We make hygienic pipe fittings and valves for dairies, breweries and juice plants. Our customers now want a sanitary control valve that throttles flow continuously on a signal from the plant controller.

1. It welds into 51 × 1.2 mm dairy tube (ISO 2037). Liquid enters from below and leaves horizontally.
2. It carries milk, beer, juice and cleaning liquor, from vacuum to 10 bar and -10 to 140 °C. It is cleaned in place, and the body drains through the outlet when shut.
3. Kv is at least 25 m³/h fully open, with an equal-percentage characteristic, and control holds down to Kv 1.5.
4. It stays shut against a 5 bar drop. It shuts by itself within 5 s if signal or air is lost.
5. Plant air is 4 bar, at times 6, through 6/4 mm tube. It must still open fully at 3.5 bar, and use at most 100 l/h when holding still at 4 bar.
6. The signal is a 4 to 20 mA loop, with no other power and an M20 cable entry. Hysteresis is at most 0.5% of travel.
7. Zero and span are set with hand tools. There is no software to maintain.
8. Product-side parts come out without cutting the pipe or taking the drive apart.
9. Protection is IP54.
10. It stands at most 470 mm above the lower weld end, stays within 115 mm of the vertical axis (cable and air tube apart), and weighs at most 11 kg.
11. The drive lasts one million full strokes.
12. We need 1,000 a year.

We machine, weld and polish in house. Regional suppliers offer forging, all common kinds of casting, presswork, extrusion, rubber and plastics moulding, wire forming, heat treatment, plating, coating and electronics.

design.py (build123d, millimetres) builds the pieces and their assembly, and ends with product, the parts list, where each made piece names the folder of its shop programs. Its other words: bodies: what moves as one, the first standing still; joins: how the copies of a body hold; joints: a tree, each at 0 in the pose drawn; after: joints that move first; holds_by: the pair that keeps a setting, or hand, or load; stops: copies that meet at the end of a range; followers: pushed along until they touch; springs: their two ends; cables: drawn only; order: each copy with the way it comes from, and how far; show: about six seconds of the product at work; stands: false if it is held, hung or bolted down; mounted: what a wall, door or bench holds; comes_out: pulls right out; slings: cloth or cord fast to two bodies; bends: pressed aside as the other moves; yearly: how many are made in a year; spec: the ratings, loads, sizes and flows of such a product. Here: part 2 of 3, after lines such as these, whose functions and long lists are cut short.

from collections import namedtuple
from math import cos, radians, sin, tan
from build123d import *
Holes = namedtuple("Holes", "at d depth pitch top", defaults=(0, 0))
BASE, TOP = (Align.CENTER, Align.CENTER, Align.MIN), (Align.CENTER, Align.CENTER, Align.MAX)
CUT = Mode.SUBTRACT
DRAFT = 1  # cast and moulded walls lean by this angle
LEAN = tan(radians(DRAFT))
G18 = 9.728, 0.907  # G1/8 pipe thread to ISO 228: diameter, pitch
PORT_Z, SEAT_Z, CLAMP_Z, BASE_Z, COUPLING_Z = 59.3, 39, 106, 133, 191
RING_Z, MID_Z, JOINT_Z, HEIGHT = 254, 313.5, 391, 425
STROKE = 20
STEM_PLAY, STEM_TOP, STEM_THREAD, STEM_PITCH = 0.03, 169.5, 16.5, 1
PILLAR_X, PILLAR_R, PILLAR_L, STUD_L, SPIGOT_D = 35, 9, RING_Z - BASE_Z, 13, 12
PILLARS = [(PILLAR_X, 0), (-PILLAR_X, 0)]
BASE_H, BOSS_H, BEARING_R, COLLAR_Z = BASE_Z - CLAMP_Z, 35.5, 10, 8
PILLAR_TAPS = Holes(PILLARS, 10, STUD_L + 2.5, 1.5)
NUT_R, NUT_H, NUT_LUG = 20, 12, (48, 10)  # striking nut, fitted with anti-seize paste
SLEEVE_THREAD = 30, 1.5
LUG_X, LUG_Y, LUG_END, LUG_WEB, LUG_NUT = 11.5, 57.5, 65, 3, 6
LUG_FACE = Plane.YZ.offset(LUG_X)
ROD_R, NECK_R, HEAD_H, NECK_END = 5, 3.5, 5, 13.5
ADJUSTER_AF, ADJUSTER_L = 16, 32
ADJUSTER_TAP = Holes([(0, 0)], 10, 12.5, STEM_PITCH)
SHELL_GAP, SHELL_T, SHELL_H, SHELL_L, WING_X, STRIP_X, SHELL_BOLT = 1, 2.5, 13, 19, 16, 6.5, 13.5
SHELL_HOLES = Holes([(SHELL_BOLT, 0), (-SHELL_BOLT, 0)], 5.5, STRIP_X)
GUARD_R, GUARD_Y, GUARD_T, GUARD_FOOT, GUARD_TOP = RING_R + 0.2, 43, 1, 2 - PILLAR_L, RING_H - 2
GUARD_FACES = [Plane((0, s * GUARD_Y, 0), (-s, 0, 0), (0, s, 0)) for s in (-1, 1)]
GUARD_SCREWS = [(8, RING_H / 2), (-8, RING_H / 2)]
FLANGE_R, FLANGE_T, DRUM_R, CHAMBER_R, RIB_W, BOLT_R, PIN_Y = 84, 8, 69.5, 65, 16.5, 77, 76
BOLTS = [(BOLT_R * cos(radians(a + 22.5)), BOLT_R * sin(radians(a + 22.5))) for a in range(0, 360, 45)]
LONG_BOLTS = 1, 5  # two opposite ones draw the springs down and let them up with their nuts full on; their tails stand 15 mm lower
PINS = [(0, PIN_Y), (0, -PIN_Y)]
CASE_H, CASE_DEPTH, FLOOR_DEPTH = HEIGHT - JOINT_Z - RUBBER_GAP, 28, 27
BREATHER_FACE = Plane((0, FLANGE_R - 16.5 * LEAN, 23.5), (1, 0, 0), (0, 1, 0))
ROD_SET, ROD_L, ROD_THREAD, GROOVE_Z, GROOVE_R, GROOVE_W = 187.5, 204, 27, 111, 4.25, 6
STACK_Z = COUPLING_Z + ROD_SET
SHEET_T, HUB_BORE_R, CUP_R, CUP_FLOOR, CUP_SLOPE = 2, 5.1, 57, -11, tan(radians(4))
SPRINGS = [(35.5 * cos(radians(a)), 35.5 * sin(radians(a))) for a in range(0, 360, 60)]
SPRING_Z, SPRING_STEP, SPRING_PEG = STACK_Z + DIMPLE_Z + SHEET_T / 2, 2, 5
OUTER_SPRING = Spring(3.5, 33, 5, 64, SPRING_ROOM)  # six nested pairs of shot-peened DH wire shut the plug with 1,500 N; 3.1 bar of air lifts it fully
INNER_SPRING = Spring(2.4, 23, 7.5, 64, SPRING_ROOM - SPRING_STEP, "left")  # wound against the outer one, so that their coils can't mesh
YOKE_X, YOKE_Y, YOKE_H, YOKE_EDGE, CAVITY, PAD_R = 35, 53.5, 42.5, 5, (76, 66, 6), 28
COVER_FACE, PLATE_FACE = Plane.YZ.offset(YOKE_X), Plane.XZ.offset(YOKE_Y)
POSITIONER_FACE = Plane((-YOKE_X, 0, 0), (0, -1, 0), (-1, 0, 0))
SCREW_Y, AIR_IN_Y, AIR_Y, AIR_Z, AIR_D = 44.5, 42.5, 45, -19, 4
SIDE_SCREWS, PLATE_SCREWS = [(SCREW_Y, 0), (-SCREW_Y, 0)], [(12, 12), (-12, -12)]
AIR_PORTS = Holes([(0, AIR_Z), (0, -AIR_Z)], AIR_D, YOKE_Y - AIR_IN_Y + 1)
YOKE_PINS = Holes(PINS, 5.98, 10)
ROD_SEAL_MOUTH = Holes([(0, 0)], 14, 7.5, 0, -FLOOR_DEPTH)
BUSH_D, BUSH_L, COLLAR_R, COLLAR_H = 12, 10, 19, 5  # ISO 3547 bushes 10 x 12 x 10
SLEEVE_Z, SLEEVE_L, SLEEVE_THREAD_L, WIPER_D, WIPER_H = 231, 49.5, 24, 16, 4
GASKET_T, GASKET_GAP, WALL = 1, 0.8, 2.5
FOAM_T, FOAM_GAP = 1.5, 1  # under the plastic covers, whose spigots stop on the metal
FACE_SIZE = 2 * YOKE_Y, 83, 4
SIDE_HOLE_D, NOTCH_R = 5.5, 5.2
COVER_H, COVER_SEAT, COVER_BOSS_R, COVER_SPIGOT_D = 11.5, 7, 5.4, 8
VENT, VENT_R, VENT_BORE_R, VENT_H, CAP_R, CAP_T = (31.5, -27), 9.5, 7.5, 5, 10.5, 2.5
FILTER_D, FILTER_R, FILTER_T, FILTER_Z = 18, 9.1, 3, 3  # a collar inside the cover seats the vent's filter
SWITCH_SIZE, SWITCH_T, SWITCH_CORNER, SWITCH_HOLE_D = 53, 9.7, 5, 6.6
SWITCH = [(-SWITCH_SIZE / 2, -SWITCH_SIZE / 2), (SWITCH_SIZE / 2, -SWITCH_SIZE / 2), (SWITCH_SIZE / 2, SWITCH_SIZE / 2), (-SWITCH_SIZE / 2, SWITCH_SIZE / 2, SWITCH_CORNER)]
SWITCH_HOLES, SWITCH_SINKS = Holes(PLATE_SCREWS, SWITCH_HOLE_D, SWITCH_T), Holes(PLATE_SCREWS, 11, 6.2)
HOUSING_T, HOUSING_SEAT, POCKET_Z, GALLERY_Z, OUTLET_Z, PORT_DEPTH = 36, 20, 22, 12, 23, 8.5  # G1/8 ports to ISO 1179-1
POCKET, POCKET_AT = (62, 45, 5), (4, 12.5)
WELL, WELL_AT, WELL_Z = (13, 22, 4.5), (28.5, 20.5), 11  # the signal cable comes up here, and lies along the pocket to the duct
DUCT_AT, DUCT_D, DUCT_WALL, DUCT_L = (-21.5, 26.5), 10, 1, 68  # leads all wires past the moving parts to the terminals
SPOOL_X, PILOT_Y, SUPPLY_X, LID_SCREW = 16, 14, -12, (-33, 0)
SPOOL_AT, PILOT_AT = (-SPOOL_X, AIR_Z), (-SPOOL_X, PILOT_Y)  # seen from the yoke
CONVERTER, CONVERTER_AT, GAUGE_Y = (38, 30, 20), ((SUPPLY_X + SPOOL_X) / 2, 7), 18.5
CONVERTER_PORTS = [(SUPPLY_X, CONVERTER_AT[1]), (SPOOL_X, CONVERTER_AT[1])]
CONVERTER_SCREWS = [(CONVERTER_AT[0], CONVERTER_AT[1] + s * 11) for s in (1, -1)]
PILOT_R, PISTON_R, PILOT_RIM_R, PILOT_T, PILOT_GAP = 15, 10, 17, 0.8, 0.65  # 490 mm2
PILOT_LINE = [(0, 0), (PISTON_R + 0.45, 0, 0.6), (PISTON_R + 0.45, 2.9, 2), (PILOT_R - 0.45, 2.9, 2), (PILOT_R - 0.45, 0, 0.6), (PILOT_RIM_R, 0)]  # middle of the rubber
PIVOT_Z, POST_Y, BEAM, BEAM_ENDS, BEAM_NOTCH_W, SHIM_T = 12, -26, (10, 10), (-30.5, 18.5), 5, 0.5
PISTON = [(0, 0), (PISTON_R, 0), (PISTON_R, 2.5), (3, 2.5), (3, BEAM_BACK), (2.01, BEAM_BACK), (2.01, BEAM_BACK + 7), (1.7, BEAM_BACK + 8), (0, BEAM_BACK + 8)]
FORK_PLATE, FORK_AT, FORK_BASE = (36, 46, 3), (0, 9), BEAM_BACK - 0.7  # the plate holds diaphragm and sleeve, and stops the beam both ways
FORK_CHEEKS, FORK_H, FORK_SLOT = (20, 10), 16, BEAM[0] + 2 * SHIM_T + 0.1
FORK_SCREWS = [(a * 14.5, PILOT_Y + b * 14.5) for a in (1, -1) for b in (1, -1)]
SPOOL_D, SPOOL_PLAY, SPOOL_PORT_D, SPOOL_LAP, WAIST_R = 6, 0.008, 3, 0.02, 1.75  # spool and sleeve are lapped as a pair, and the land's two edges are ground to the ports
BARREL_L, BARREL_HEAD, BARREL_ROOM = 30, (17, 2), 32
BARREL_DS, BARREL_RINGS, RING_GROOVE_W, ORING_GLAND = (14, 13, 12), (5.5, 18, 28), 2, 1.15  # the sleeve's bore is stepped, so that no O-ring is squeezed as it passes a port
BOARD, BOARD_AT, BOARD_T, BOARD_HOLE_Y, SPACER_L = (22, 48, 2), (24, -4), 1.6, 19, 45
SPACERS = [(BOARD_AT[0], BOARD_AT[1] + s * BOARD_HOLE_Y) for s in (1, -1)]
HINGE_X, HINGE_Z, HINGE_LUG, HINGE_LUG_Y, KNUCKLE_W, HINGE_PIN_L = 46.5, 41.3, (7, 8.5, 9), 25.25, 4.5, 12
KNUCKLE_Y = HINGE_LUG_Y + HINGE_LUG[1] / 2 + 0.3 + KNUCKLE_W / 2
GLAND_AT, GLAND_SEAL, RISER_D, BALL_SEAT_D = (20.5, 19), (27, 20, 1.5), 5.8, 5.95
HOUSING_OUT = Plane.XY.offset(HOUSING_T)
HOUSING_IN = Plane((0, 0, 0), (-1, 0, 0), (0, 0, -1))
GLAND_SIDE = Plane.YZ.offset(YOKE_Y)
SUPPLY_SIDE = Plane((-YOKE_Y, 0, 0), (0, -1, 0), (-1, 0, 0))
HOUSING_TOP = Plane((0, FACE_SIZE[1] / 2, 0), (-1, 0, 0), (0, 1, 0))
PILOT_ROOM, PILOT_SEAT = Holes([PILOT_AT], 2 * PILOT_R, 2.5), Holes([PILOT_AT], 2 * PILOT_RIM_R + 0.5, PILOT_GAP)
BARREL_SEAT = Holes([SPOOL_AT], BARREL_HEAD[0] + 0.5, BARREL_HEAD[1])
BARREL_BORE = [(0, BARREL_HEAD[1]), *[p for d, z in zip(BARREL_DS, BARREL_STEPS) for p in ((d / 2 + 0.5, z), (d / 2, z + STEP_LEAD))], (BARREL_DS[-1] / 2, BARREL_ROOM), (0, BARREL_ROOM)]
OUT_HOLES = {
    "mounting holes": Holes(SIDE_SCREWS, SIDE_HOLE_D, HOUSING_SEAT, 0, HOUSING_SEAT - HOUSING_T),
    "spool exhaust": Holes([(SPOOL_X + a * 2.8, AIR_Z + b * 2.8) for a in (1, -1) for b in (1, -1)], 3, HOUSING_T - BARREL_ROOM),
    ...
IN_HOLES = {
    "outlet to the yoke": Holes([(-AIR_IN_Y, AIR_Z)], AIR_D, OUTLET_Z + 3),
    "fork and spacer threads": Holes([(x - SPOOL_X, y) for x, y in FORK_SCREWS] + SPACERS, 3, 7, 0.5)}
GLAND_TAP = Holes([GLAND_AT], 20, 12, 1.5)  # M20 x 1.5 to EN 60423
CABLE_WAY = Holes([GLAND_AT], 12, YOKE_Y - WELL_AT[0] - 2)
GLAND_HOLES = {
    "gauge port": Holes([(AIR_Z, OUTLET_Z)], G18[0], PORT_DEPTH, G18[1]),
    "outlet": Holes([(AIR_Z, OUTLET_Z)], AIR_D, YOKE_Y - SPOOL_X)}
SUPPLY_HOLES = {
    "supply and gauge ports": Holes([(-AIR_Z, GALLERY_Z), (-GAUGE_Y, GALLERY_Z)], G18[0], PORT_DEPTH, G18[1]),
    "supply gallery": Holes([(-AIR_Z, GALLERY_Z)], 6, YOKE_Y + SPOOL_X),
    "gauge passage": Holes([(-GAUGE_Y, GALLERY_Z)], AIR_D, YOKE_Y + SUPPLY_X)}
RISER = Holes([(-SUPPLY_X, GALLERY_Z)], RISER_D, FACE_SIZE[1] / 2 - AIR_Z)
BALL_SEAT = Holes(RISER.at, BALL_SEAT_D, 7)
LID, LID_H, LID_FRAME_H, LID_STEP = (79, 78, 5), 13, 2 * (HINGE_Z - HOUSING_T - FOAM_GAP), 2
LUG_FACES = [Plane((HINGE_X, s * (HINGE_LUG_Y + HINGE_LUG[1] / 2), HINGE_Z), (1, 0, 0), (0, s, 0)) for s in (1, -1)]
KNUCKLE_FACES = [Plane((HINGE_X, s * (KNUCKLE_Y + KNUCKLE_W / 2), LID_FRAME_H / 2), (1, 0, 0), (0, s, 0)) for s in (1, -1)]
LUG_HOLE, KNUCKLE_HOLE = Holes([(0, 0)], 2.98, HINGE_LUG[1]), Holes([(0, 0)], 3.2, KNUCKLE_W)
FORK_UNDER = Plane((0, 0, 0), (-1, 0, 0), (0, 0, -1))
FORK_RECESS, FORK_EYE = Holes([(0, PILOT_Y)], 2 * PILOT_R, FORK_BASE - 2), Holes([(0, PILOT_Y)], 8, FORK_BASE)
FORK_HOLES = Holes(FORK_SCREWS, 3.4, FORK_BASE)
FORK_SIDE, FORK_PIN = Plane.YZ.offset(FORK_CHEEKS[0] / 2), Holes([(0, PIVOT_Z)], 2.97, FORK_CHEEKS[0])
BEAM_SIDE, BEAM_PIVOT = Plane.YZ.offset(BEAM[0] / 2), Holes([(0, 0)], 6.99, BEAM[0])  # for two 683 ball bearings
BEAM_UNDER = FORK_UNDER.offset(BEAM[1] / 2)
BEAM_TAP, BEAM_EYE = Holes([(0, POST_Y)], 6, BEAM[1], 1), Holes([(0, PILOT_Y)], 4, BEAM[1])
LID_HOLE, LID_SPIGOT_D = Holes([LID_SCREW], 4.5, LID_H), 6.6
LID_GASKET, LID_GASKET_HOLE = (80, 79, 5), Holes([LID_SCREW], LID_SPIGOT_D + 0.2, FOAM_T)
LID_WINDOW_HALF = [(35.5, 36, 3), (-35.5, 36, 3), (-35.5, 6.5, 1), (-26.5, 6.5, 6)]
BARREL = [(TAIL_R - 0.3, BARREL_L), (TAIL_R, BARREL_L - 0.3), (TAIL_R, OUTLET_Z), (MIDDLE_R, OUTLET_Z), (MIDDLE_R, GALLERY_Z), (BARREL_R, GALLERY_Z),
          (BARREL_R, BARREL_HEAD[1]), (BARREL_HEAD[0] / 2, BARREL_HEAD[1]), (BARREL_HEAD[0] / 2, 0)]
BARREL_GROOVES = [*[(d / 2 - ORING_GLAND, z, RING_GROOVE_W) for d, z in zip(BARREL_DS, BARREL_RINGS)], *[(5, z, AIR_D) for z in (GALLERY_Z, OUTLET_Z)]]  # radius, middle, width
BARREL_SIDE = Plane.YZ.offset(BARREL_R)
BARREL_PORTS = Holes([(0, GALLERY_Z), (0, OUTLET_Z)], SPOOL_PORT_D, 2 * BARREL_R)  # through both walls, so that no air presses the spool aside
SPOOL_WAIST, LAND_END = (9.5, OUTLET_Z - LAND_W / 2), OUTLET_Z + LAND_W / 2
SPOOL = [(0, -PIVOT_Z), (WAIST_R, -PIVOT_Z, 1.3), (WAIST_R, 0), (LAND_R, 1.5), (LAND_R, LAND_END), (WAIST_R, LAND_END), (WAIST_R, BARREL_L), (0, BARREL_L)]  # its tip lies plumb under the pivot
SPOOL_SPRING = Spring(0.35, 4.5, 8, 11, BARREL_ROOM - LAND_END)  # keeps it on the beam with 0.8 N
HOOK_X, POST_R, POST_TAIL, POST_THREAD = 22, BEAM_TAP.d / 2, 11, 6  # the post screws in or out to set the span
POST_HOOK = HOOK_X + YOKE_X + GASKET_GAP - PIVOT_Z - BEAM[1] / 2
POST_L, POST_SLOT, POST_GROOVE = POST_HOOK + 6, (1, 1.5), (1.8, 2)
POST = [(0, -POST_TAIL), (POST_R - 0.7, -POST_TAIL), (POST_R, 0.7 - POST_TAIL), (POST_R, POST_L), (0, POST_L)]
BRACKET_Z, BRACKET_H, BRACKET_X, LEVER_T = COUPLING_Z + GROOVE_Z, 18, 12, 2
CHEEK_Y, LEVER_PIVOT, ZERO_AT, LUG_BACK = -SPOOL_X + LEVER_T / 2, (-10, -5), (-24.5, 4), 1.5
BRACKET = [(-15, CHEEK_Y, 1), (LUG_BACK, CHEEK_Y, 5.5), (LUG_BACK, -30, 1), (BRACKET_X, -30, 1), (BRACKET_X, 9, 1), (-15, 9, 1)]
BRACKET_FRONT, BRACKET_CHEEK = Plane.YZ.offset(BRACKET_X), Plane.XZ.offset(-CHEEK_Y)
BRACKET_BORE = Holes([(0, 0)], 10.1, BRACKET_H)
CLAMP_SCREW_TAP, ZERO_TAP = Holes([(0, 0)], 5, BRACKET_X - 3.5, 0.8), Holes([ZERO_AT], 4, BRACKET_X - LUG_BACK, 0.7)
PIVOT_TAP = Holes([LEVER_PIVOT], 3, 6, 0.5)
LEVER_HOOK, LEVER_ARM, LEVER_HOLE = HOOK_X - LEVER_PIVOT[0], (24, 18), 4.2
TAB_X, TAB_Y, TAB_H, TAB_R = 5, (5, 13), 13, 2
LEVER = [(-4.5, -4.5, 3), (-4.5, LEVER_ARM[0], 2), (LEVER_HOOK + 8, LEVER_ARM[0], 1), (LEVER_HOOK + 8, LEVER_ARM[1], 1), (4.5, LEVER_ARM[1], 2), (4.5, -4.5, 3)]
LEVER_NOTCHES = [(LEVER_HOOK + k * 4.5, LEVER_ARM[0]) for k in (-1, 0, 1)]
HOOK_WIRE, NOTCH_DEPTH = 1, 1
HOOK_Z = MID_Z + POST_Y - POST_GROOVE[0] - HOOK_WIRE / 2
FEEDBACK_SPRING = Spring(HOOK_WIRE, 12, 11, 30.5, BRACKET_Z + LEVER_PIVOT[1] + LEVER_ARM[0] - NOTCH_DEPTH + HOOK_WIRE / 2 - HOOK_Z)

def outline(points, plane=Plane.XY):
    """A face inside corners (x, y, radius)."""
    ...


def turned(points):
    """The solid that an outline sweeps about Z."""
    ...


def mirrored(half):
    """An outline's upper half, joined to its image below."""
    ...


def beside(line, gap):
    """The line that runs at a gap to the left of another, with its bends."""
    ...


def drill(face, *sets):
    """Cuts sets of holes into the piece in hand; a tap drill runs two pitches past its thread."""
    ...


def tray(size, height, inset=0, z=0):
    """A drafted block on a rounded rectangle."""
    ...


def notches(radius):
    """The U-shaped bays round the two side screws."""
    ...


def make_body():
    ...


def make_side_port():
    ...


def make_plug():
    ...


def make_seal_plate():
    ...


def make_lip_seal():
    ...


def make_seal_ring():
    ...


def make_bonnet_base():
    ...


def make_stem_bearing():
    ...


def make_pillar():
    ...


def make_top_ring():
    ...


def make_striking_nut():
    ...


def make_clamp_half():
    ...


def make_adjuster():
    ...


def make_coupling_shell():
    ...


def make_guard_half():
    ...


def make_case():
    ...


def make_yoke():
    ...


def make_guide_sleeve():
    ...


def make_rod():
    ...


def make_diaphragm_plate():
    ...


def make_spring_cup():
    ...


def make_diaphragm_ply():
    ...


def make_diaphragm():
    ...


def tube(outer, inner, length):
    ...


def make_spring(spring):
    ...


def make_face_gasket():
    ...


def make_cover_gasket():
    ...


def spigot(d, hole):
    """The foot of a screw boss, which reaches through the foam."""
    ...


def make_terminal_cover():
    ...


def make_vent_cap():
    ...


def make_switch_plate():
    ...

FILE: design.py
def make_switch_gasket():
    with BuildPart() as part:
        extrude(outline(SWITCH), GASKET_T)
        drill(Plane.XY.offset(GASKET_T), SWITCH_HOLES, AIR_PORTS)
    return part.part

def make_positioner_housing():
    with BuildPart() as part:
        with BuildSketch():
            RectangleRounded(*FACE_SIZE)
        extrude(amount=HOUSING_T)
        with Locations((HINGE_X, HINGE_LUG_Y, HOUSING_T), (HINGE_X, -HINGE_LUG_Y, HOUSING_T)):
            Box(*HINGE_LUG, align=BASE)
        extrude(Pos(0, 0, HOUSING_SEAT) * notches(NOTCH_R), HOUSING_T, mode=CUT)
        for size, at, floor in ((POCKET, POCKET_AT, POCKET_Z), (WELL, WELL_AT, WELL_Z)):
            with BuildSketch(HOUSING_OUT), Locations(at):
                RectangleRounded(*size)
            extrude(amount=floor - HOUSING_T, mode=CUT)
        drill(HOUSING_OUT, *OUT_HOLES.values())
        drill(HOUSING_IN, PILOT_ROOM, PILOT_SEAT, BARREL_SEAT, *IN_HOLES.values())
        add(Pos(SPOOL_X, AIR_Z) * turned(BARREL_BORE), mode=CUT)
        drill(GLAND_SIDE, GLAND_TAP, CABLE_WAY, *GLAND_HOLES.values())
        drill(SUPPLY_SIDE, *SUPPLY_HOLES.values())
        drill(HOUSING_TOP, RISER, BALL_SEAT)
        for face in LUG_FACES:
            drill(face, LUG_HOLE)
    return part.part


def knuckle_blocks():
    """The lid's two hinge arms, before their ends are rounded."""
    with BuildPart() as part:
        with BuildSketch(), Locations((HINGE_X - 2, KNUCKLE_Y), (HINGE_X - 2, -KNUCKLE_Y)):
            Rectangle(LID_FRAME_H + 5, KNUCKLE_W)
        extrude(amount=LID_FRAME_H, taper=DRAFT)
    return part.part

def lid_room():
    """The hollow of the lid, less its screw boss."""
    with BuildPart() as part:
        add([tray(LID, LID_FRAME_H - WALL, WALL), tray(LID, LID_H - WALL, WALL + LID_STEP)])
        with Locations(LID_SCREW):
            Cone(4.4, 4.4 + LID_H * LEAN, LID_H, align=BASE, mode=CUT)
    return part.part


def lid_moulding():
    with BuildPart() as part:
        add(knuckle_blocks())
        with BuildSketch(Plane.XZ), Locations((HINGE_X - 10, LID_FRAME_H / 2)):
            SlotCenterToCenter(20, LID_FRAME_H)
        extrude(amount=LID[1], both=True, mode=Mode.INTERSECT)
        add([tray(LID, LID_FRAME_H), tray(LID, LID_H, LID_STEP)])
        add(lid_room(), mode=CUT)
        with Locations(LID_SCREW):
            Cone(LID_HOLE.d / 2, LID_HOLE.d / 2 + LID_H * LEAN, LID_H, align=BASE, mode=CUT)
            add(spigot(LID_SPIGOT_D, LID_HOLE.d))
    return part.part


def make_lid():
    with BuildPart() as part:
        add(lid_moulding())
        for face in KNUCKLE_FACES:
            drill(face, KNUCKLE_HOLE)
    return part.part


def make_lid_gasket():
    with BuildPart() as part:
        with BuildSketch():
            RectangleRounded(*LID_GASKET)
            add(outline(mirrored(LID_WINDOW_HALF)), mode=CUT)
        extrude(amount=FOAM_T)
        drill(Plane.XY.offset(FOAM_T), LID_GASKET_HOLE)
    return part.part


def make_cable_duct():
    return tube(DUCT_D, DUCT_D - 2 * DUCT_WALL, DUCT_L)

def make_spool_sleeve():
    with BuildPart() as part:
        add(turned([*BARREL, (SPOOL_D / 2, 0), (SPOOL_D / 2, BARREL_L)]))
        for r, z, width in BARREL_GROOVES:
            add(Pos(0, 0, z - width / 2) * tube(BARREL_HEAD[0], 2 * r, width), mode=CUT)
        drill(BARREL_SIDE, BARREL_PORTS)
    return part.part


def make_spool():
    low, high = SPOOL_WAIST
    with BuildPart() as part:
        add(turned(SPOOL))
        add(Pos(0, 0, low) * tube(SPOOL_D + 1, 2 * WAIST_R, high - low), mode=CUT)
    return part.part


def make_pilot_diaphragm():
    return turned(beside(PILOT_LINE, PILOT_T / 2) + beside(PILOT_LINE, -PILOT_T / 2)[::-1])


def make_pilot_piston():
    return turned(PISTON)


def make_fork():
    with BuildPart() as part:
        with BuildSketch(), Locations(FORK_AT):
            RectangleRounded(*FORK_PLATE)
        extrude(amount=FORK_BASE)
        with BuildSketch(Plane.XY.offset(FORK_BASE)):
            Rectangle(*FORK_CHEEKS)
            Rectangle(FORK_SLOT, FORK_CHEEKS[1], mode=CUT)
        extrude(amount=FORK_H - FORK_BASE)
        drill(FORK_UNDER, FORK_RECESS, FORK_EYE, FORK_HOLES)
        drill(FORK_SIDE, FORK_PIN)
    return part.part


def make_beam():
    with BuildPart() as part:
        with Locations((0, sum(BEAM_ENDS) / 2)):
            Box(BEAM[0], BEAM_ENDS[1] - BEAM_ENDS[0], BEAM[1])
        with Locations((0, AIR_Z)):  # the spool bears in the pivot's plane, where the beam doesn't rub across it
            Box(BEAM[0], BEAM_NOTCH_W, BEAM[1], align=TOP, mode=CUT)
        drill(BEAM_SIDE, BEAM_PIVOT)
        drill(BEAM_UNDER, BEAM_TAP, BEAM_EYE)
    return part.part


def make_spring_post():
    with BuildPart() as part:
        add(turned(POST))
        add(Pos(0, 0, POST_HOOK - POST_GROOVE[1] / 2) * tube(2 * POST_R + 1, 2 * POST_GROOVE[0], POST_GROOVE[1]), mode=CUT)
        with Locations((0, 0, POST_L)):
            Box(2 * POST_R + 1, *POST_SLOT, align=TOP, mode=CUT)
    return part.part


def make_bracket():
    with BuildPart() as part:
        extrude(outline(BRACKET), BRACKET_H / 2, both=True)
        drill(Plane.XY.offset(BRACKET_H / 2), BRACKET_BORE)
        drill(BRACKET_FRONT, CLAMP_SCREW_TAP, ZERO_TAP)
        drill(BRACKET_CHEEK, PIVOT_TAP)
    return part.part


def lever_flat(tab_end):
    """The lever's outline, with its tab laid flat out to tab_end."""
    with BuildSketch() as sketch:
        add([outline(LEVER), outline([(0, TAB_Y[0]), (tab_end, TAB_Y[0]), (tab_end, TAB_Y[1]), (0, TAB_Y[1])])])
        Circle(LEVER_HOLE / 2, mode=CUT)
        with Locations(*LEVER_NOTCHES):
            Circle(NOTCH_DEPTH, mode=CUT)
    return sketch.sketch


def make_lever():
    line = [(TAB_X - 1, 0), (TAB_X + TAB_R + LEVER_T, 0, TAB_R + LEVER_T), (TAB_X + TAB_R + LEVER_T, TAB_H)]
    with BuildPart() as part:
        extrude(lever_flat(TAB_X), LEVER_T)
        extrude(outline(line + beside(line, LEVER_T)[::-1], Plane.XZ.offset(-TAB_Y[1])), TAB_Y[1] - TAB_Y[0])
    return part.part


def make_terminal_board():
    with BuildPart() as part:
        with BuildSketch():
            RectangleRounded(*BOARD)
        extrude(amount=BOARD_T)
        drill(Plane.XY.offset(BOARD_T), Holes([(0, BOARD_HOLE_Y), (0, -BOARD_HOLE_Y)], 3.2, BOARD_T))
    return part.part


# Bought parts


def hexagon(af, height, z=0):
    """A hexagon with chamfered corners."""
    r, c = af * 0.58, af * 0.06
    with BuildPart() as part:
        with BuildSketch(Plane.XY.offset(z)):
            RegularPolygon(af / 2, 6, major_radius=False)
        extrude(amount=height)
        add(turned([(0, z), (af * 0.49, z), (r, z + c), (r, z + height - c), (af * 0.49, z + height), (0, z + height)]), mode=Mode.INTERSECT)
    return part.part


def nut(d, af, height):
    with BuildPart() as part:
        add(hexagon(af, height))
        Hole(d / 2)
    return part.part


def make_stop_nut():
    with BuildPart() as part:
        add(hexagon(8, 4.7))
        with Locations((0, 0, 4.7)):
            Cone(3.8, 3.2, 1.5, align=BASE)
        Hole(2.5)
    return part.part


def hex_bolt(d, length, af, head):
    with BuildPart() as part:
        add(hexagon(af, head))
        Cylinder(d / 2, length, align=TOP)
    return part.part


def socket_screw(d, length, head_d, key):
    """A cap screw, or with no head a set screw."""
    head = d if head_d else 0
    with BuildPart() as part:
        Cylinder(d / 2, length, align=TOP)
        if head:
            add(turned([(0, 0), (head_d / 2, 0), (head_d / 2, 0.9 * head), (head_d / 2 - 0.1 * head, head), (0, head)]))
        with BuildSketch(Plane.XY.offset(head)):
            RegularPolygon(key / 2, 6, major_radius=False)
        extrude(amount=-0.55 * d, mode=CUT)
    return part.part


def pan_screw(d, length, head_d, head):
    with BuildPart() as part:
        add(turned([(0, -length), (d / 2, -length), (d / 2, 0), (head_d / 2, 0), (head_d / 2, head, 0.55 * head), (0, head)]))
        with BuildSketch(Plane.XY.offset(head)):
            for angle in (0, 90):
                Rectangle(d, d / 5, rotation=angle)
        extrude(amount=-head / 2, mode=CUT)
    return part.part


def pin(d, length):
    return turned([(0, 0), (0.4 * d, 0), (d / 2, d / 10), (d / 2, length - d / 10), (0.4 * d, length), (0, length)])


def make_pivot_screw():
    with BuildPart() as part:  # DIN 923 shoulder screw
        add(turned([(0, -4.5), (1.5, -4.5), (1.5, 0), (2, 0), (2, LEVER_T + 0.2), (3.5, LEVER_T + 0.2), (3.5, LEVER_T + 2), (0, LEVER_T + 2)]))
        with Locations((0, 0, LEVER_T + 2)):
            Box(7, 0.8, 0.9, align=TOP, mode=CUT)
    return part.part


def make_rod_seal():
    return turned([(5.1, 0), (8, 0), (8.25, 4.5), (7.2, 4.5), (6.8, 2), (6.2, 2), (5.8, 4.5), (4.7, 4.5)])


def make_wiper():
    return turned([(5.3, WIPER_H), (WIPER_D / 2 + 0.15, WIPER_H), (WIPER_D / 2 + 0.15, 0), (6.5, 0), (5.6, -2), (4.8, -2)])


def make_gland():
    with BuildPart() as part:
        add(turned([(6, -9), (10, -9), (10, 0), (13, 0), (13, 1.5), (10, 1.5), (10, 18.5), (11.7, 18.5), (11.7, 21.5), (9, 24.5), (6, 24.5)]))
        add([hexagon(22, 3.5, 1.5), hexagon(24, 12, 7)])
        Hole(6)
    return part.part


def make_square_plug():
    with BuildPart() as part:
        Cylinder(G18[0] / 2, 6.5, align=TOP)
        Box(11, 11, 7, align=BASE)
    return part.part


def make_air_fitting():
    with BuildPart() as part:
        add(turned([(0, -8), (G18[0] / 2, -8), (G18[0] / 2, 12), (2.4, 12), (2.4, 19), (0, 19)]))
        add([hexagon(14, 5), hexagon(12, 6, 6)])
        Hole(1.5)
    return part.part


def make_breather():
    with BuildPart() as part:
        add(hex_bolt(5, 4, 8, 3))
        Hole(1.25)
    return part.part


def make_spacer():
    with BuildPart() as part:
        add(hex_bolt(3, 6, 5.5, SPACER_L))
        drill(Plane.XY.offset(SPACER_L), Holes([(0, 0)], 3, 8))
    return part.part


def make_converter():
    with BuildPart() as part:
        with BuildSketch(), Locations(CONVERTER_AT):
            RectangleRounded(*CONVERTER[:2], 4)
        extrude(amount=CONVERTER[2])
        drill(Plane.XY, Holes(CONVERTER_SCREWS, 3.4, CONVERTER[2], 0, CONVERTER[2]), Holes(CONVERTER_PORTS, 3, 6, 0, 6), Holes(CONVERTER_PORTS, 7.2, ORING_GLAND, 0, ORING_GLAND))
    return part.part


def thread(male, d, pitch, start, end, at=(0, 0)):
    return {"male": male, "d": d, "pitch": pitch, "from": [*at, start], "to": [*at, end]}


if __name__ == "__main__":
    yoke = Pos(0, 0, MID_Z)
    squeeze = Pos(0, 0, (GASKET_GAP - GASKET_T) / 2)
    on_cover, on_plate, on_positioner = (yoke * face.location for face in (COVER_FACE, PLATE_FACE, POSITIONER_FACE))
    plate, housing = (face * Pos(0, 0, GASKET_GAP) for face in (on_plate, on_positioner))
    outer, inner = housing * HOUSING_OUT.location, housing * HOUSING_IN.location
    cover, lid = (face * Pos(0, 0, FOAM_GAP) for face in (on_cover, outer))
    gland_side, supply_side = housing * GLAND_SIDE.location, housing * SUPPLY_SIDE.location
    case, stack, bracket = Pos(0, 0, HEIGHT - CASE_H), Pos(0, 0, STACK_Z), Pos(0, 0, BRACKET_Z)
    cheek = bracket * BRACKET_CHEEK.location * Pos(*LEVER_PIVOT)
    pivot = inner * Pos(-SPOOL_X, 0, PIVOT_Z) * Rot(0, 90, 0)
    barrel = housing * Pos(SPOOL_X, AIR_Z)
    halves, flip = [Rot(0, 0, 0), Rot(0, 0, 180)], Rot(180, 0, 0)
    clamp, coupling = Pos(0, 0, CLAMP_Z), Pos(0, 0, COUPLING_Z)
    pillar, clamp_half, shell, guard_half = make_pillar(), make_clamp_half(), make_coupling_shell(), make_guard_half()
    outer_spring, inner_spring, square_plug, spacer = make_spring(OUTER_SPRING), make_spring(INNER_SPRING), make_square_plug(), make_spacer()
    bush, flange_bolt, flange_nut = tube(BUSH_D + 0.03, 2 * ROD_R + 0.06, BUSH_L), hex_bolt(6, 25, 10, 4), nut(6, 10, 5.2)
    rod_nut, long_bolt = nut(10, 16, 8.4), hex_bolt(6, 40, 10, 4)
    head_ring, middle_ring, tail_ring = (Pos(0, 0, z) * Torus(d / 2 - 0.5, 0.75) for d, z in zip(BARREL_DS, BARREL_RINGS))
    bolt_places = [Pos(*at) * Rot(0, 0, 22.5 + 45 * k + 30) for k, at in enumerate(BOLTS)]
    assembly = Compound(children=[
        Location() * make_body(),  # Body-1
        Pos(0, 0, PORT_Z) * make_side_port(),  # Side port-1
        Location() * make_plug(),  # Plug-1
        clamp * make_seal_ring(),  # Seal ring-1
        clamp * make_seal_plate(),  # Seal plate-1
        clamp * make_lip_seal(),  # Lip seal-1
        clamp * make_bonnet_base(),  # Bonnet base-1
        clamp * Pos(0, 0, COLLAR_Z) * make_stem_bearing(),  # Stem bearing-1
        *[Pos(*at, BASE_Z) * pillar for at in PILLARS],  # Pillar
        Pos(0, 0, RING_Z) * make_top_ring(),  # Top ring-1
        Pos(0, 0, RING_Z - NUT_H) * make_striking_nut(),  # Striking nut-1
        *[clamp * half * clamp_half for half in halves],  # Clamp half
        *[clamp * half * LUG_FACE.location * Pos(LUG_Y, 0) * socket_screw(6, 30, 10, 5) for half in halves],  # Clamp screw
        coupling * Rot(0, 0, -15) * flip * make_adjuster(),  # Adjuster-1
        coupling * Pos(0, 0, -ADJUSTER_L - 5) * Rot(0, 0, -15) * nut(10, 16, 5),  # Lock nut-1
        *[coupling * half * shell for half in halves],  # Coupling shell
        *[coupling * Plane.YZ.offset(STRIP_X).location * Pos(*at) * Rot(0, 0, 30) * hex_bolt(5, 20, 8, 3.5) for at in SHELL_HOLES.at],  # Coupling bolt
        *[coupling * Plane.YZ.offset(-STRIP_X).location * Pos(*at) * Rot(0, 0, 30) * flip * make_stop_nut() for at in SHELL_HOLES.at],  # Coupling nut
        *[Pos(0, 0, RING_Z) * half * guard_half for half in halves],  # Guard half
        *[Pos(0, 0, RING_Z) * half * GUARD_FACES[0].offset(GUARD_T).location * Pos(*at) * pan_screw(4, 8, 8, 3.1) for half in halves for at in GUARD_SCREWS],  # Guard screw
        yoke * make_yoke(),  # Yoke-1
        Pos(0, 0, SLEEVE_Z) * make_guide_sleeve(),  # Guide sleeve-1
        *[Pos(0, 0, z) * bush for z in (SLEEVE_Z + WIPER_H, MID_Z + CAVITY[1] / 2)],  # Rod bush
        Pos(0, 0, SLEEVE_Z) * make_wiper(),  # Wiper-1
        Pos(0, 0, JOINT_Z - FLOOR_DEPTH - ROD_SEAL_MOUTH.depth) * make_rod_seal(),  # Rod seal-1
        *[Pos(*at, JOINT_Z - YOKE_PINS.depth) * pin(6, 28) for at in PINS],  # Case pin
        coupling * make_rod(),  # Rod-1
        stack * flip * rod_nut,  # Lower nut-1
        stack * make_diaphragm_plate(),  # Diaphragm plate-1
        stack * make_diaphragm(),  # Diaphragm-1
        stack * make_diaphragm_ply(),  # Diaphragm ply-1
        stack * make_spring_cup(),  # Spring cup-1
        stack * Pos(0, 0, 2 * SHEET_T) * rod_nut,  # Seal nut-1

        *[Pos(*at, SPRING_Z) * outer_spring for at in SPRINGS],  # Outer spring
        *[Pos(*at, SPRING_Z) * inner_spring for at in SPRINGS],  # Inner spring
        case * make_case(),  # Case-1
        case * BREATHER_FACE.location * make_breather(),  # Breather-1
        *[case * Pos(0, 0, FLANGE_T) * place * flange_bolt for k, place in enumerate(bolt_places) if k not in LONG_BOLTS],  # Flange bolt
        *[case * Pos(0, 0, FLANGE_T) * bolt_places[k] * long_bolt for k in LONG_BOLTS],  # Long bolt
        *[Pos(0, 0, JOINT_Z - FLANGE_T) * place * flip * flange_nut for place in bolt_places],  # Flange nut
        on_positioner * squeeze * make_face_gasket(),  # Face gasket-1
        on_cover * Pos(0, 0, (FOAM_GAP - FOAM_T) / 2) * make_cover_gasket(),  # Cover gasket-1
        cover * make_terminal_cover(),  # Terminal cover-1
        cover * Pos(*VENT, COVER_H + VENT_H) * make_vent_cap(),  # Vent cap-1
        cover * Pos(*VENT, FILTER_Z) * Cylinder(FILTER_D / 2, FILTER_T, align=BASE),  # Vent filter-1
        *[cover * Pos(*at, COVER_SEAT) * pan_screw(5, 16, 9.5, 3.7) for at in SIDE_SCREWS],  # Cover screw
        on_plate * squeeze * make_switch_gasket(),  # Switch gasket-1
        plate * make_switch_plate(),  # Switch plate-1
        *[plate * Pos(*at, SWITCH_T - SWITCH_SINKS.depth) * socket_screw(6, 14, 10, 5) for at in PLATE_SCREWS],  # Plate screw
        housing * make_positioner_housing(),  # Positioner housing-1
        *[housing * Pos(*at, HOUSING_SEAT) * socket_screw(5, 30, 8.5, 4) for at in SIDE_SCREWS],  # Housing screw
        housing * HOUSING_TOP.location * Pos(*BALL_SEAT.at[0], -3.5) * Sphere(3),  # Ball plug-1

        housing * Pos(*DUCT_AT, POCKET_Z - DUCT_L) * make_cable_duct(),  # Cable duct-1
        gland_side * Pos(*GLAND_AT) * tube(*GLAND_SEAL),  # Gland seal-1
        gland_side * Pos(*GLAND_AT, GLAND_SEAL[2]) * make_gland(),  # Cable gland-1
        gland_side * Pos(AIR_Z, OUTLET_Z) * Rot(0, 0, -25) * square_plug,  # Square plug-1
        supply_side * Pos(-GAUGE_Y, GALLERY_Z) * square_plug,  # Square plug-2
        supply_side * Pos(-AIR_Z, GALLERY_Z) * tube(13.5, 10, 1),  # Fitting seal-1
        supply_side * Pos(-AIR_Z, GALLERY_Z, 1) * make_air_fitting(),  # Air fitting-1
        barrel * make_spool_sleeve(),  # Spool sleeve-1
        barrel * head_ring,  # Head ring-1
        barrel * middle_ring,  # Middle ring-1
        barrel * tail_ring,  # Tail ring-1
        barrel * make_spool(),  # Spool-1
        barrel * Pos(0, 0, LAND_END) * make_spring(SPOOL_SPRING),  # Spool spring-1
        inner * Pos(*PILOT_AT, -PILOT_T / 2) * make_pilot_diaphragm(),  # Pilot diaphragm-1
        inner * Pos(*PILOT_AT) * make_pilot_piston(),  # Pilot piston-1
        *[housing * Pos(*at, POCKET_Z + ORING_GLAND / 2) * Torus(2.75, 0.75) for at in CONVERTER_PORTS],  # Port ring
        housing * Pos(0, 0, POCKET_Z) * make_converter(),  # Converter-1
        *[housing * Pos(*at, POCKET_Z + CONVERTER[2]) * socket_screw(3, 25, 5.5, 2.5) for at in CONVERTER_SCREWS],  # Converter screw
        outer * make_lid_gasket(),  # Lid gasket-1
        lid * make_lid(),  # Lid-1
        *[lid * face.location * Pos(0, 0, -HINGE_PIN_L) * pin(3, HINGE_PIN_L) for face in KNUCKLE_FACES],  # Lid pin
        lid * Pos(*LID_SCREW, LID_H) * pan_screw(4, 20, 8, 3.1),  # Lid screw-1
        inner * Pos(-SPOOL_X, 0) * make_fork(),  # Fork-1
        *[inner * Pos(x - SPOOL_X, y, FORK_BASE) * pan_screw(3, 12, 5.6, 2.4) for x, y in FORK_SCREWS],  # Fork screw
        inner * Pos(-SPOOL_X, 0, PIVOT_Z) * make_beam(),  # Beam-1
        *[pivot * Pos(0, 0, z) * tube(7, 4.7, 3) for z in (-BEAM[0] / 2, BEAM[0] / 2 - 3)],  # Outer ring
        *[pivot * Pos(0, 0, z) * tube(4.3, 3, 3) for z in (-BEAM[0] / 2, BEAM[0] / 2 - 3)],  # Inner ring
        *[pivot * Pos(0, 0, z) * tube(4.3, 3, SHIM_T) for z in (-BEAM[0] / 2 - SHIM_T, BEAM[0] / 2)],  # Shim
        pivot * Pos(0, 0, 3 - BEAM[0] / 2) * tube(4.3, 3, BEAM[0] - 6),  # Ring spacer-1
        pivot * Pos(0, 0, -FORK_CHEEKS[0] / 2) * pin(2.99, FORK_CHEEKS[0]),  # Beam pin-1
        inner * Pos(-SPOOL_X, POST_Y, PIVOT_Z + BEAM[1] / 2) * make_spring_post(),  # Spring post-1
        *[inner * Pos(*at) * spacer for at in SPACERS],  # Spacer
        inner * Pos(*BOARD_AT, SPACER_L) * make_terminal_board(),  # Terminal board-1
        *[inner * Pos(*at, SPACER_L + BOARD_T) * pan_screw(3, 8, 5.6, 2.4) for at in SPACERS],  # Board screw
        bracket * make_bracket(),  # Bracket-1
        bracket * Plane.YZ.offset(GROOVE_R + 10).location * hex_bolt(5, 10, 8, 3.5),  # Bracket screw-1
        cheek * Pos(0, 0, 0.1) * make_lever(),  # Lever-1
        cheek * make_pivot_screw(),  # Pivot screw-1
        bracket * Plane.YZ.offset(LEVER_PIVOT[0] + TAB_X + TAB_R + LEVER_T + 16).location * Pos(*ZERO_AT) * socket_screw(4, 16, 0, 2),  # Zero screw-1
        Pos(HOOK_X, -SPOOL_X, HOOK_Z) * Rot(0, 0, 90) * make_spring(FEEDBACK_SPRING),  # Feedback spring-1
    ])


def made(name, material, finish, **more):
    return {name: {"folder": name.lower().replace(" ", "_"), "material": material, "finish": finish, **more}}


def bought(name, what, finish="stainless steel", material="stainless steel 304", **more):
    return {name: {"bought": what, "finish": finish, "material": material, **more}}


def copies(name, count):
    return [f"{name}-{k + 1}" for k in range(count)]


def put(way, travel, *names, **more):
    return {"put": list(names), "from": way, "travel": travel, **more}


STEEL, PAINT, PLASTIC, RUBBER = "stainless steel", "#dcdee0 paint", "#d0d2d5 plastic", "black rubber"
SS304, SS420, ALLOY, NBR = "stainless steel 304", "stainless steel 420", "aluminium 6061-T6", "rubber NBR"
SS316 = "stainless steel 316"  # 316L where it is wetted or welded
UP, DOWN, FRONT, BACK, NEAR, FAR = [0, 0, 1], [0, 0, -1], [1, 0, 0], [-1, 0, 0], [0, -1, 0], [0, 1, 0]
INNER_X = -YOKE_X - GASKET_GAP
BOARD_X = INNER_X + SPACER_L + BOARD_T
TERMINAL_Y, TERMINAL_PITCH = 9, 3.5
LEVER_REST, LID_OPEN, VENTING, FILLING = -7, 183, -2.15, 2.8

product = {
    "name": "Sanitary electro-pneumatic control valve",
    "yearly": 1000,
    "pieces": {
        **made("Body", SS316, STEEL),
        **made("Side port", SS316, STEEL),
        **made("Plug", SS316, STEEL, threads=[thread(True, 10, STEM_PITCH, STEM_TOP, STEM_TOP - STEM_THREAD)]),
        **made("Seal ring", "rubber EPDM", RUBBER),
        **made("Seal plate", SS316, STEEL),
        **made("Lip seal", "rubber EPDM", RUBBER),
        **made("Bonnet base", SS304, STEEL, threads=[thread(False, 10, 1.5, BASE_H, BASE_H - PILLAR_TAPS.depth, at) for at in PILLARS]),
        **made("Stem bearing", "PTFE", "dark grey plastic"),
        **made("Pillar", SS304, STEEL, threads=[thread(True, 10, 1.5, -3, -STUD_L)]),
        **made("Top ring", SS304, STEEL),
        **made("Striking nut", SS304, STEEL, threads=[thread(False, *SLEEVE_THREAD, 0, NUT_H)]),
        **made("Clamp half", SS304, STEEL),
        **made("Adjuster", SS304, STEEL, threads=[thread(False, 10, STEM_PITCH, ADJUSTER_L, ADJUSTER_L - ADJUSTER_TAP.depth)]),
        **made("Coupling shell", SS304, STEEL),
        **made("Guard half", SS304, STEEL),
        **made("Yoke", "aluminium A356", PAINT),
        **made("Case", "aluminium A356", PAINT),
        **made("Guide sleeve", SS304, STEEL, threads=[thread(True, *SLEEVE_THREAD, 0, SLEEVE_THREAD_L)]),
        **made("Rod", SS316, STEEL, threads=[thread(True, 10, 1, ROD_L, ROD_L - ROD_THREAD)]),
        **made("Diaphragm plate", "mild steel S235", "zinc steel"),
        **made("Diaphragm", NBR, RUBBER),
        **made("Diaphragm ply", "fabric", "black fabric"),  # polyester knit
        **made("Spring cup", "mild steel S235", "zinc steel"),
        **made("Outer spring", "spring steel", "dark grey paint"),
        **made("Inner spring", "spring steel", "dark grey paint"),
        **made("Face gasket", NBR, RUBBER),
        **made("Cover gasket", "foam", RUBBER),  # closed-cell EPDM, like the lid's
        **made("Terminal cover", "PC", PLASTIC),
        **made("Vent cap", "PA6", PLASTIC),
        **made("Switch gasket", NBR, RUBBER),
        **made("Switch plate", ALLOY, "aluminium"),
        **made("Positioner housing", ALLOY, "aluminium"),
        **made("Cable duct", "aluminium 6063-T6", "aluminium"),
        **made("Spool sleeve", SS420, STEEL),
        **made("Spool", SS420, STEEL),
        **made("Spool spring", SS304, STEEL),
        **made("Pilot diaphragm", NBR, RUBBER),
        **made("Pilot piston", "brass C360", "brass"),
        **made("Lid gasket", "foam", RUBBER),
        **made("Lid", "PC", PLASTIC),
        **made("Fork", ALLOY, "aluminium"),
        **made("Beam", "brass C360", "brass", threads=[thread(False, BEAM_TAP.d, BEAM_TAP.pitch, BEAM[1] / 2, -BEAM[1] / 2, (0, POST_Y))]),
        **made("Spring post", "stainless steel 303", STEEL, threads=[thread(True, BEAM_TAP.d, BEAM_TAP.pitch, POST_THREAD, -POST_TAIL)]),  # locking varnish seals its setting
        **made("Terminal board", "FR4", "green plastic"),
        **made("Bracket", ALLOY, "aluminium"),
        **made("Lever", SS304, STEEL),
        **made("Feedback spring", SS304, STEEL),
        **bought("Clamp screw", "ISO4762 M6x30"),  # 2 N m, with threadlocker
        **bought("Lock nut", "ISO4035 M10x1"),
        **bought("Coupling bolt", "ISO4017 M5x20"),  # 2 N m; the shells wedge on both heads, so a gap stays between them
        **bought("Coupling nut", "ISO7040 M5"),
        **bought("Guard screw", "ISO7045 M4x8"),
        **bought("Rod bush", "PTFE-lined wrapped bush 10 x 12 x 10", "bronze", "phosphor bronze"),
        **bought("Wiper", "metal-cased rod wiper 10 x 16 x 4", RUBBER, NBR),
        **bought("Rod seal", "pneumatic lip seal 10 x 16 x 4.5", RUBBER, NBR),
        **bought("Case pin", "ISO2338 6x28"),
        **bought("Lower nut", "ISO4032 M10x1"),  # set to length, then held by threadlocker
        **bought("Seal nut", "sealing nut M10x1 with polyamide ring", threads=[thread(False, 10, 1, 0, 8.4)]),
        **bought("Breather", "sintered breather M5", threads=[thread(True, 5, 0.8, 0, -4)]),
        **bought("Flange bolt", "ISO4017 M6x25"),  # 4 N m
        **bought("Long bolt", "ISO4017 M6x40"),
        **bought("Flange nut", "ISO4032 M6"),
        **bought("Vent filter", "sintered bronze filter disc 18 x 3, 80 um", "bronze", "phosphor bronze"),  # the spent air leaves through its pores
        **bought("Cover screw", "ISO7045 M5x16"),  # 0.4 N m
        **bought("Plate screw", "ISO4762 M6x14"),
        **bought("Housing screw", "ISO4762 M5x30"),
        **bought("Ball plug", "BALL 6"),  # pressed in with sealant
        **bought("Cable gland", "cable gland M20x1.5, 6 to 12 mm", PLASTIC, "PA6", threads=[thread(True, 20, 1.5, 0, -9)]),
        **bought("Gland seal", "sealing washer M20, 20 x 27 x 1.5", "white plastic", "HDPE"),
        **bought("Square plug", "square-head taper plug R1/8", threads=[thread(True, *G18, 0, -6.5)]),
        **bought("Air fitting", "push-on fitting G1/8 for 6/4 tube", threads=[thread(True, *G18, 0, -8)]),
        **bought("Fitting seal", "sealing washer G1/8, 10 x 13.5 x 1", "white plastic", "PA6"),
        **bought("Head ring", "ORING 11.5x1.5", RUBBER, NBR),
        **bought("Middle ring", "ORING 10.5x1.5", RUBBER, NBR),
        **bought("Tail ring", "ORING 9.5x1.5", RUBBER, NBR),
        **bought("Port ring", "ORING 4x1.5", RUBBER, NBR),
        **bought("Converter", "I/P converter module 4-20 mA 200 ohm, 0.2-1.0 bar, using at most 30 l/h, with regulator for 1.4-6 bar supply", "black plastic", "PA6-GF30", grams=60),
        **bought("Converter screw", "ISO4762 M3x25"),
        **bought("Lid pin", "ISO2338 3x12"),
        **bought("Lid screw", "ISO7045 M4x20"),  # 0.25 N m
        **bought("Fork screw", "ISO7045 M3x12"),
        **bought("Outer ring", "BEARING 683", material=SS420),
        **bought("Inner ring", "BEARING 683", material=SS420),
        **bought("Shim", "inner-ring shim 3 x 4.3 x 0.5"),
        **bought("Ring spacer", "inner-ring spacer 3 x 4.3 x 4"),
        **bought("Beam pin", "ISO2338 3x20"),  # h8: tight in the fork only, so that no pressing force passes through the balls
        **bought("Spacer", "hexagon spacer M3 x 45, male-female", threads=[thread(True, 3, 0.5, 0, -6), thread(False, 3, 0.5, SPACER_L, SPACER_L - 8)]),
        **bought("Board screw", "ISO7045 M3x8"),
        **bought("Bracket screw", "ISO4017 M5x10"),  # with threadlocker
        **bought("Pivot screw", "DIN 923 shoulder screw M3 x 2", threads=[thread(True, 3, 0.5, 0, -4.5)]),
        **bought("Zero screw", "ISO4026 M4x16"),  # a nylon patch on its thread keeps its setting
    },
    "bodies": {
        "frame": ["Body-1"],
        "stem": ["Plug-1", "Adjuster-1", "Lock nut-1", *copies("Coupling shell", 2), *copies("Coupling bolt", 2), *copies("Coupling nut", 2), "Rod-1", "Lower nut-1",
                 "Diaphragm plate-1", "Spring cup-1", "Seal nut-1", "Bracket-1", "Bracket screw-1", "Pivot screw-1"],
        "spool": ["Spool-1"],
        "beam": ["Beam-1", "Pilot piston-1", *copies("Outer ring", 2)],
        "post": ["Spring post-1"],
        "lever": ["Lever-1"],
        "zero screw": ["Zero screw-1"],
        "lid": ["Lid-1"],
        "lid screw": ["Lid screw-1"],
    },
    "joins": [
        ["Side port-1", "Body-1", "weld"],  # TIG, like the pillars' plug welds
        *[[name, "Top ring-1", "weld"] for name in copies("Pillar", 2)],
        ["Stem bearing-1", "Bonnet base-1", "press"],
        ["Guide sleeve-1", "Yoke-1", "press"],
        ["Rod bush-1", "Guide sleeve-1", "press"],
        ["Wiper-1", "Guide sleeve-1", "press"],
        *[[name, "Yoke-1", "press"] for name in ("Rod bush-2", *copies("Case pin", 2))],
        *[[name, "Positioner housing-1", "press"] for name in ("Ball plug-1", *copies("Lid pin", 2))],
        ["Beam pin-1", "Fork-1", "press"],
        *[[name, "Beam-1", "press"] for name in ("Pilot piston-1", *copies("Outer ring", 2))],
        ["Diaphragm-1", "Diaphragm ply-1", "overmould"],
        ["Cable duct-1", "Positioner housing-1", "glue"],  # retaining compound
        ["Vent filter-1", "Terminal cover-1", "glue"],  # a bead of sealant round its rim
        ["Lid gasket-1", "Positioner housing-1", "glue"],  # self-adhesive
        ["Vent cap-1", "Terminal cover-1", "snap"],
        *[[half, name, "clamp"] for half in copies("Clamp half", 2) for name in ("Body-1", "Bonnet base-1")],
    ],
    "joints": [
        {"name": "lift", "type": "slide", "on": "frame", "moves": "stem", "at": [0, 0, COUPLING_Z], "axis": UP, "range": [0, STROKE]},
        {"name": "beam", "type": "hinge", "on": "frame", "moves": "beam", "at": [INNER_X + PIVOT_Z, -SPOOL_X, MID_Z], "axis": FAR, "range": [VENTING, FILLING], "holds_by": "load"},
        {"name": "spool", "type": "slide", "on": "frame", "moves": "spool", "at": [INNER_X, -SPOOL_X, MID_Z + AIR_Z], "axis": BACK, "range": [-0.8, 1]},  # its spring keeps it on the beam
        {"name": "zero", "type": "screw", "on": "stem", "moves": "zero screw", "at": [BRACKET_X, ZERO_AT[0], BRACKET_Z + ZERO_AT[1]], "axis": BACK,
         "pitch": ZERO_TAP.pitch, "range": [-6840, 450], "comes_out": True},  # 450 degrees shift the stroke by 3 mm
        {"name": "lever", "type": "hinge", "on": "stem", "moves": "lever", "at": [LEVER_PIVOT[0], -SPOOL_X, BRACKET_Z + LEVER_PIVOT[1]], "axis": NEAR, "range": [LEVER_REST, 6]},
        {"name": "span", "type": "screw", "on": "beam", "moves": "post", "at": [HOOK_X, -SPOOL_X, MID_Z + POST_Y], "axis": BACK,
         "pitch": BEAM_TAP.pitch, "range": [-1080, 1080]},  # trims the stroke by 6% each way; unhooked, it screws right out
        {"name": "lid", "type": "hinge", "on": "frame", "moves": "lid", "at": [INNER_X - HINGE_Z, -HINGE_X, MID_Z], "axis": UP,
         "range": [0, LID_OPEN], "after": {"lid screw": -3600}, "holds_by": "hand"},
        {"name": "lid screw", "type": "screw", "on": "frame", "moves": "lid screw", "at": [INNER_X - HOUSING_T, -LID_SCREW[0], MID_Z], "axis": FRONT,
         "pitch": OUT_HOLES["lid thread"].pitch, "range": [-3600, 0], "comes_out": True},
    ],

    "stops": [
        {"joint": "lift", "at": 0, "between": ["Plug-1", "Body-1"]},
        {"joint": "lift", "at": STROKE, "between": ["Spring cup-1", "Case-1"]},
        *[{"joint": "beam", "at": end, "between": ["Beam-1", "Fork-1"]} for end in (VENTING, FILLING)],
        {"joint": "lever", "at": LEVER_REST, "between": ["Lever-1", "Bracket-1"]},
        {"joint": "lid", "at": LID_OPEN, "between": ["Lid-1", "Cable gland-1"]},
    ],
    "followers": [
        {"joint": "spool", "between": ["Spool-1", "Beam-1"], "toward": -1},
        {"joint": "lever", "between": ["Lever-1", "Zero screw-1"], "toward": -1},
    ],
    "slings": [[name, "frame", "stem"] for name in ("Diaphragm-1", "Diaphragm ply-1")],
    "bends": [["Pilot diaphragm-1", "Pilot piston-1"]],
    "springs": [
        *[{"copy": f"{name}-{k + 1}", "from": ["stem", [*at, SPRING_Z]], "to": ["frame", [*at, SPRING_Z + spring.fitted]]}
          for name, spring in (("Outer spring", OUTER_SPRING), ("Inner spring", INNER_SPRING)) for k, at in enumerate(SPRINGS)],
        {"copy": "Feedback spring-1", "from": ["post", [HOOK_X, -SPOOL_X, HOOK_Z]], "to": ["lever", [HOOK_X, -SPOOL_X, HOOK_Z + FEEDBACK_SPRING.fitted]]},
        {"copy": "Spool spring-1", "from": ["spool", [INNER_X - LAND_END, -SPOOL_X, MID_Z + AIR_Z]], "to": ["frame", [INNER_X - BARREL_ROOM, -SPOOL_X, MID_Z + AIR_Z]]},
    ],
    "cables": [  # the converter's two leads
        {"d": 1.2, "finish": finish, "through": [
            ["frame", [INNER_X - POCKET_Z - 8 - side, -SUPPLY_X, MID_Z + CONVERTER_AT[1] + CONVERTER[1] / 2], UP],
            ["frame", [INNER_X - POCKET_Z - 1, -DUCT_AT[0] + side, MID_Z + DUCT_AT[1]], FRONT],
            ["frame", [INNER_X - POCKET_Z + DUCT_L + 1, -DUCT_AT[0] + side, MID_Z + DUCT_AT[1]], FRONT],
            ["frame", [BOARD_X + 4, BOARD_AT[0] + 8 + side, MID_Z + BOARD_AT[1] + BOARD_HOLE_Y], DOWN],
            ["frame", [BOARD_X + 4, BOARD_AT[0] + 3, MID_Z + BOARD_AT[1] + TERMINAL_Y - side * TERMINAL_PITCH / 2], NEAR]]}
        for side, finish in ((1, "red plastic"), (-1, "blue plastic"))],
    "order": [
        {"group": "body", "steps": [{"put": ["Body-1"]}, put(FRONT, 40, "Side port-1")]},
        {"group": "bonnet", "steps": [{"put": ["Bonnet base-1"]}, put(UP, 20, *copies("Pillar", 2)), put(UP, 25, "Top ring-1"), put(DOWN, 45, "Stem bearing-1")]},
        {"group": "beam", "steps": [{"put": ["Beam-1"]}, put(NEAR, 10, "Outer ring-1", "Inner ring-1"), put(FAR, 10, "Ring spacer-1"), put(FAR, 10, "Outer ring-2", "Inner ring-2")]},
        {"group": "balance", "steps": [
            {"put": ["Fork-1"]}, put(FRONT, 20, "@beam"), put(BACK, 20, "Pilot piston-1"), put(FRONT, 10, *copies("Shim", 2)), put(NEAR, 25, "Beam pin-1")]},
        {"group": "sleeve", "steps": [{"put": ["Spool sleeve-1"]}, *[put(BACK, 35, name) for name in ("Head ring-1", "Middle ring-1", "Tail ring-1")]]},
        {"group": "positioner", "steps": [
            {"put": ["Positioner housing-1"]}, put(UP, 15, "Ball plug-1"), put(NEAR, 20, "Gland seal-1", "Square plug-1"), put(NEAR, 20, "Cable gland-1"),
            put(FAR, 20, "Fitting seal-1", "Square plug-2"), put(FAR, 20, "Air fitting-1"), put(FRONT, 25, "Cable duct-1"),
            put(BACK, 25, *copies("Port ring", 2)), put(BACK, 30, "Converter-1"), put(BACK, 35, *copies("Converter screw", 2)),
            put(BACK, 15, "Lid gasket-1"), put(BACK, 25, "Lid-1"), put(UP, 20, "Lid pin-1"), put(DOWN, 20, "Lid pin-2"), put(BACK, 25, "Lid screw-1"),
            put(FRONT, 35, "@sleeve"), put(FRONT, 35, "Spool spring-1"), put(FRONT, 35, "Spool-1"), put(FRONT, 10, "Pilot diaphragm-1"),
            put(FRONT, 20, "@balance"), put(FRONT, 25, *copies("Fork screw", 4)), put(FRONT, 15, "Spring post-1"),
            put(FRONT, 15, *copies("Spacer", 2)), put(FRONT, 15, "Terminal board-1"), put(FRONT, 15, *copies("Board screw", 2))]},
        {"group": "diaphragm", "steps": [{"put": ["Diaphragm ply-1"]}, put(DOWN, 30, "Diaphragm-1")]},

        {"group": "piston", "steps": [
            {"put": ["Rod-1"]}, put(UP, 30, "Lower nut-1"), put(UP, 40, "Diaphragm plate-1"), put(UP, 40, "@diaphragm"), put(UP, 45, "Spring cup-1"), put(UP, 25, "Seal nut-1")]},  # a dimple stands square to the ribs
        {"group": "bracket", "steps": [{"put": ["Bracket-1"]}, put(NEAR, 20, "Lever-1"), put(NEAR, 20, "Pivot screw-1"), put(FRONT, 20, "Zero screw-1")]},
        {"group": "cover", "steps": [{"put": ["Terminal cover-1"]}, put(FRONT, 15, "Vent cap-1"), put(BACK, 10, "Vent filter-1")]},
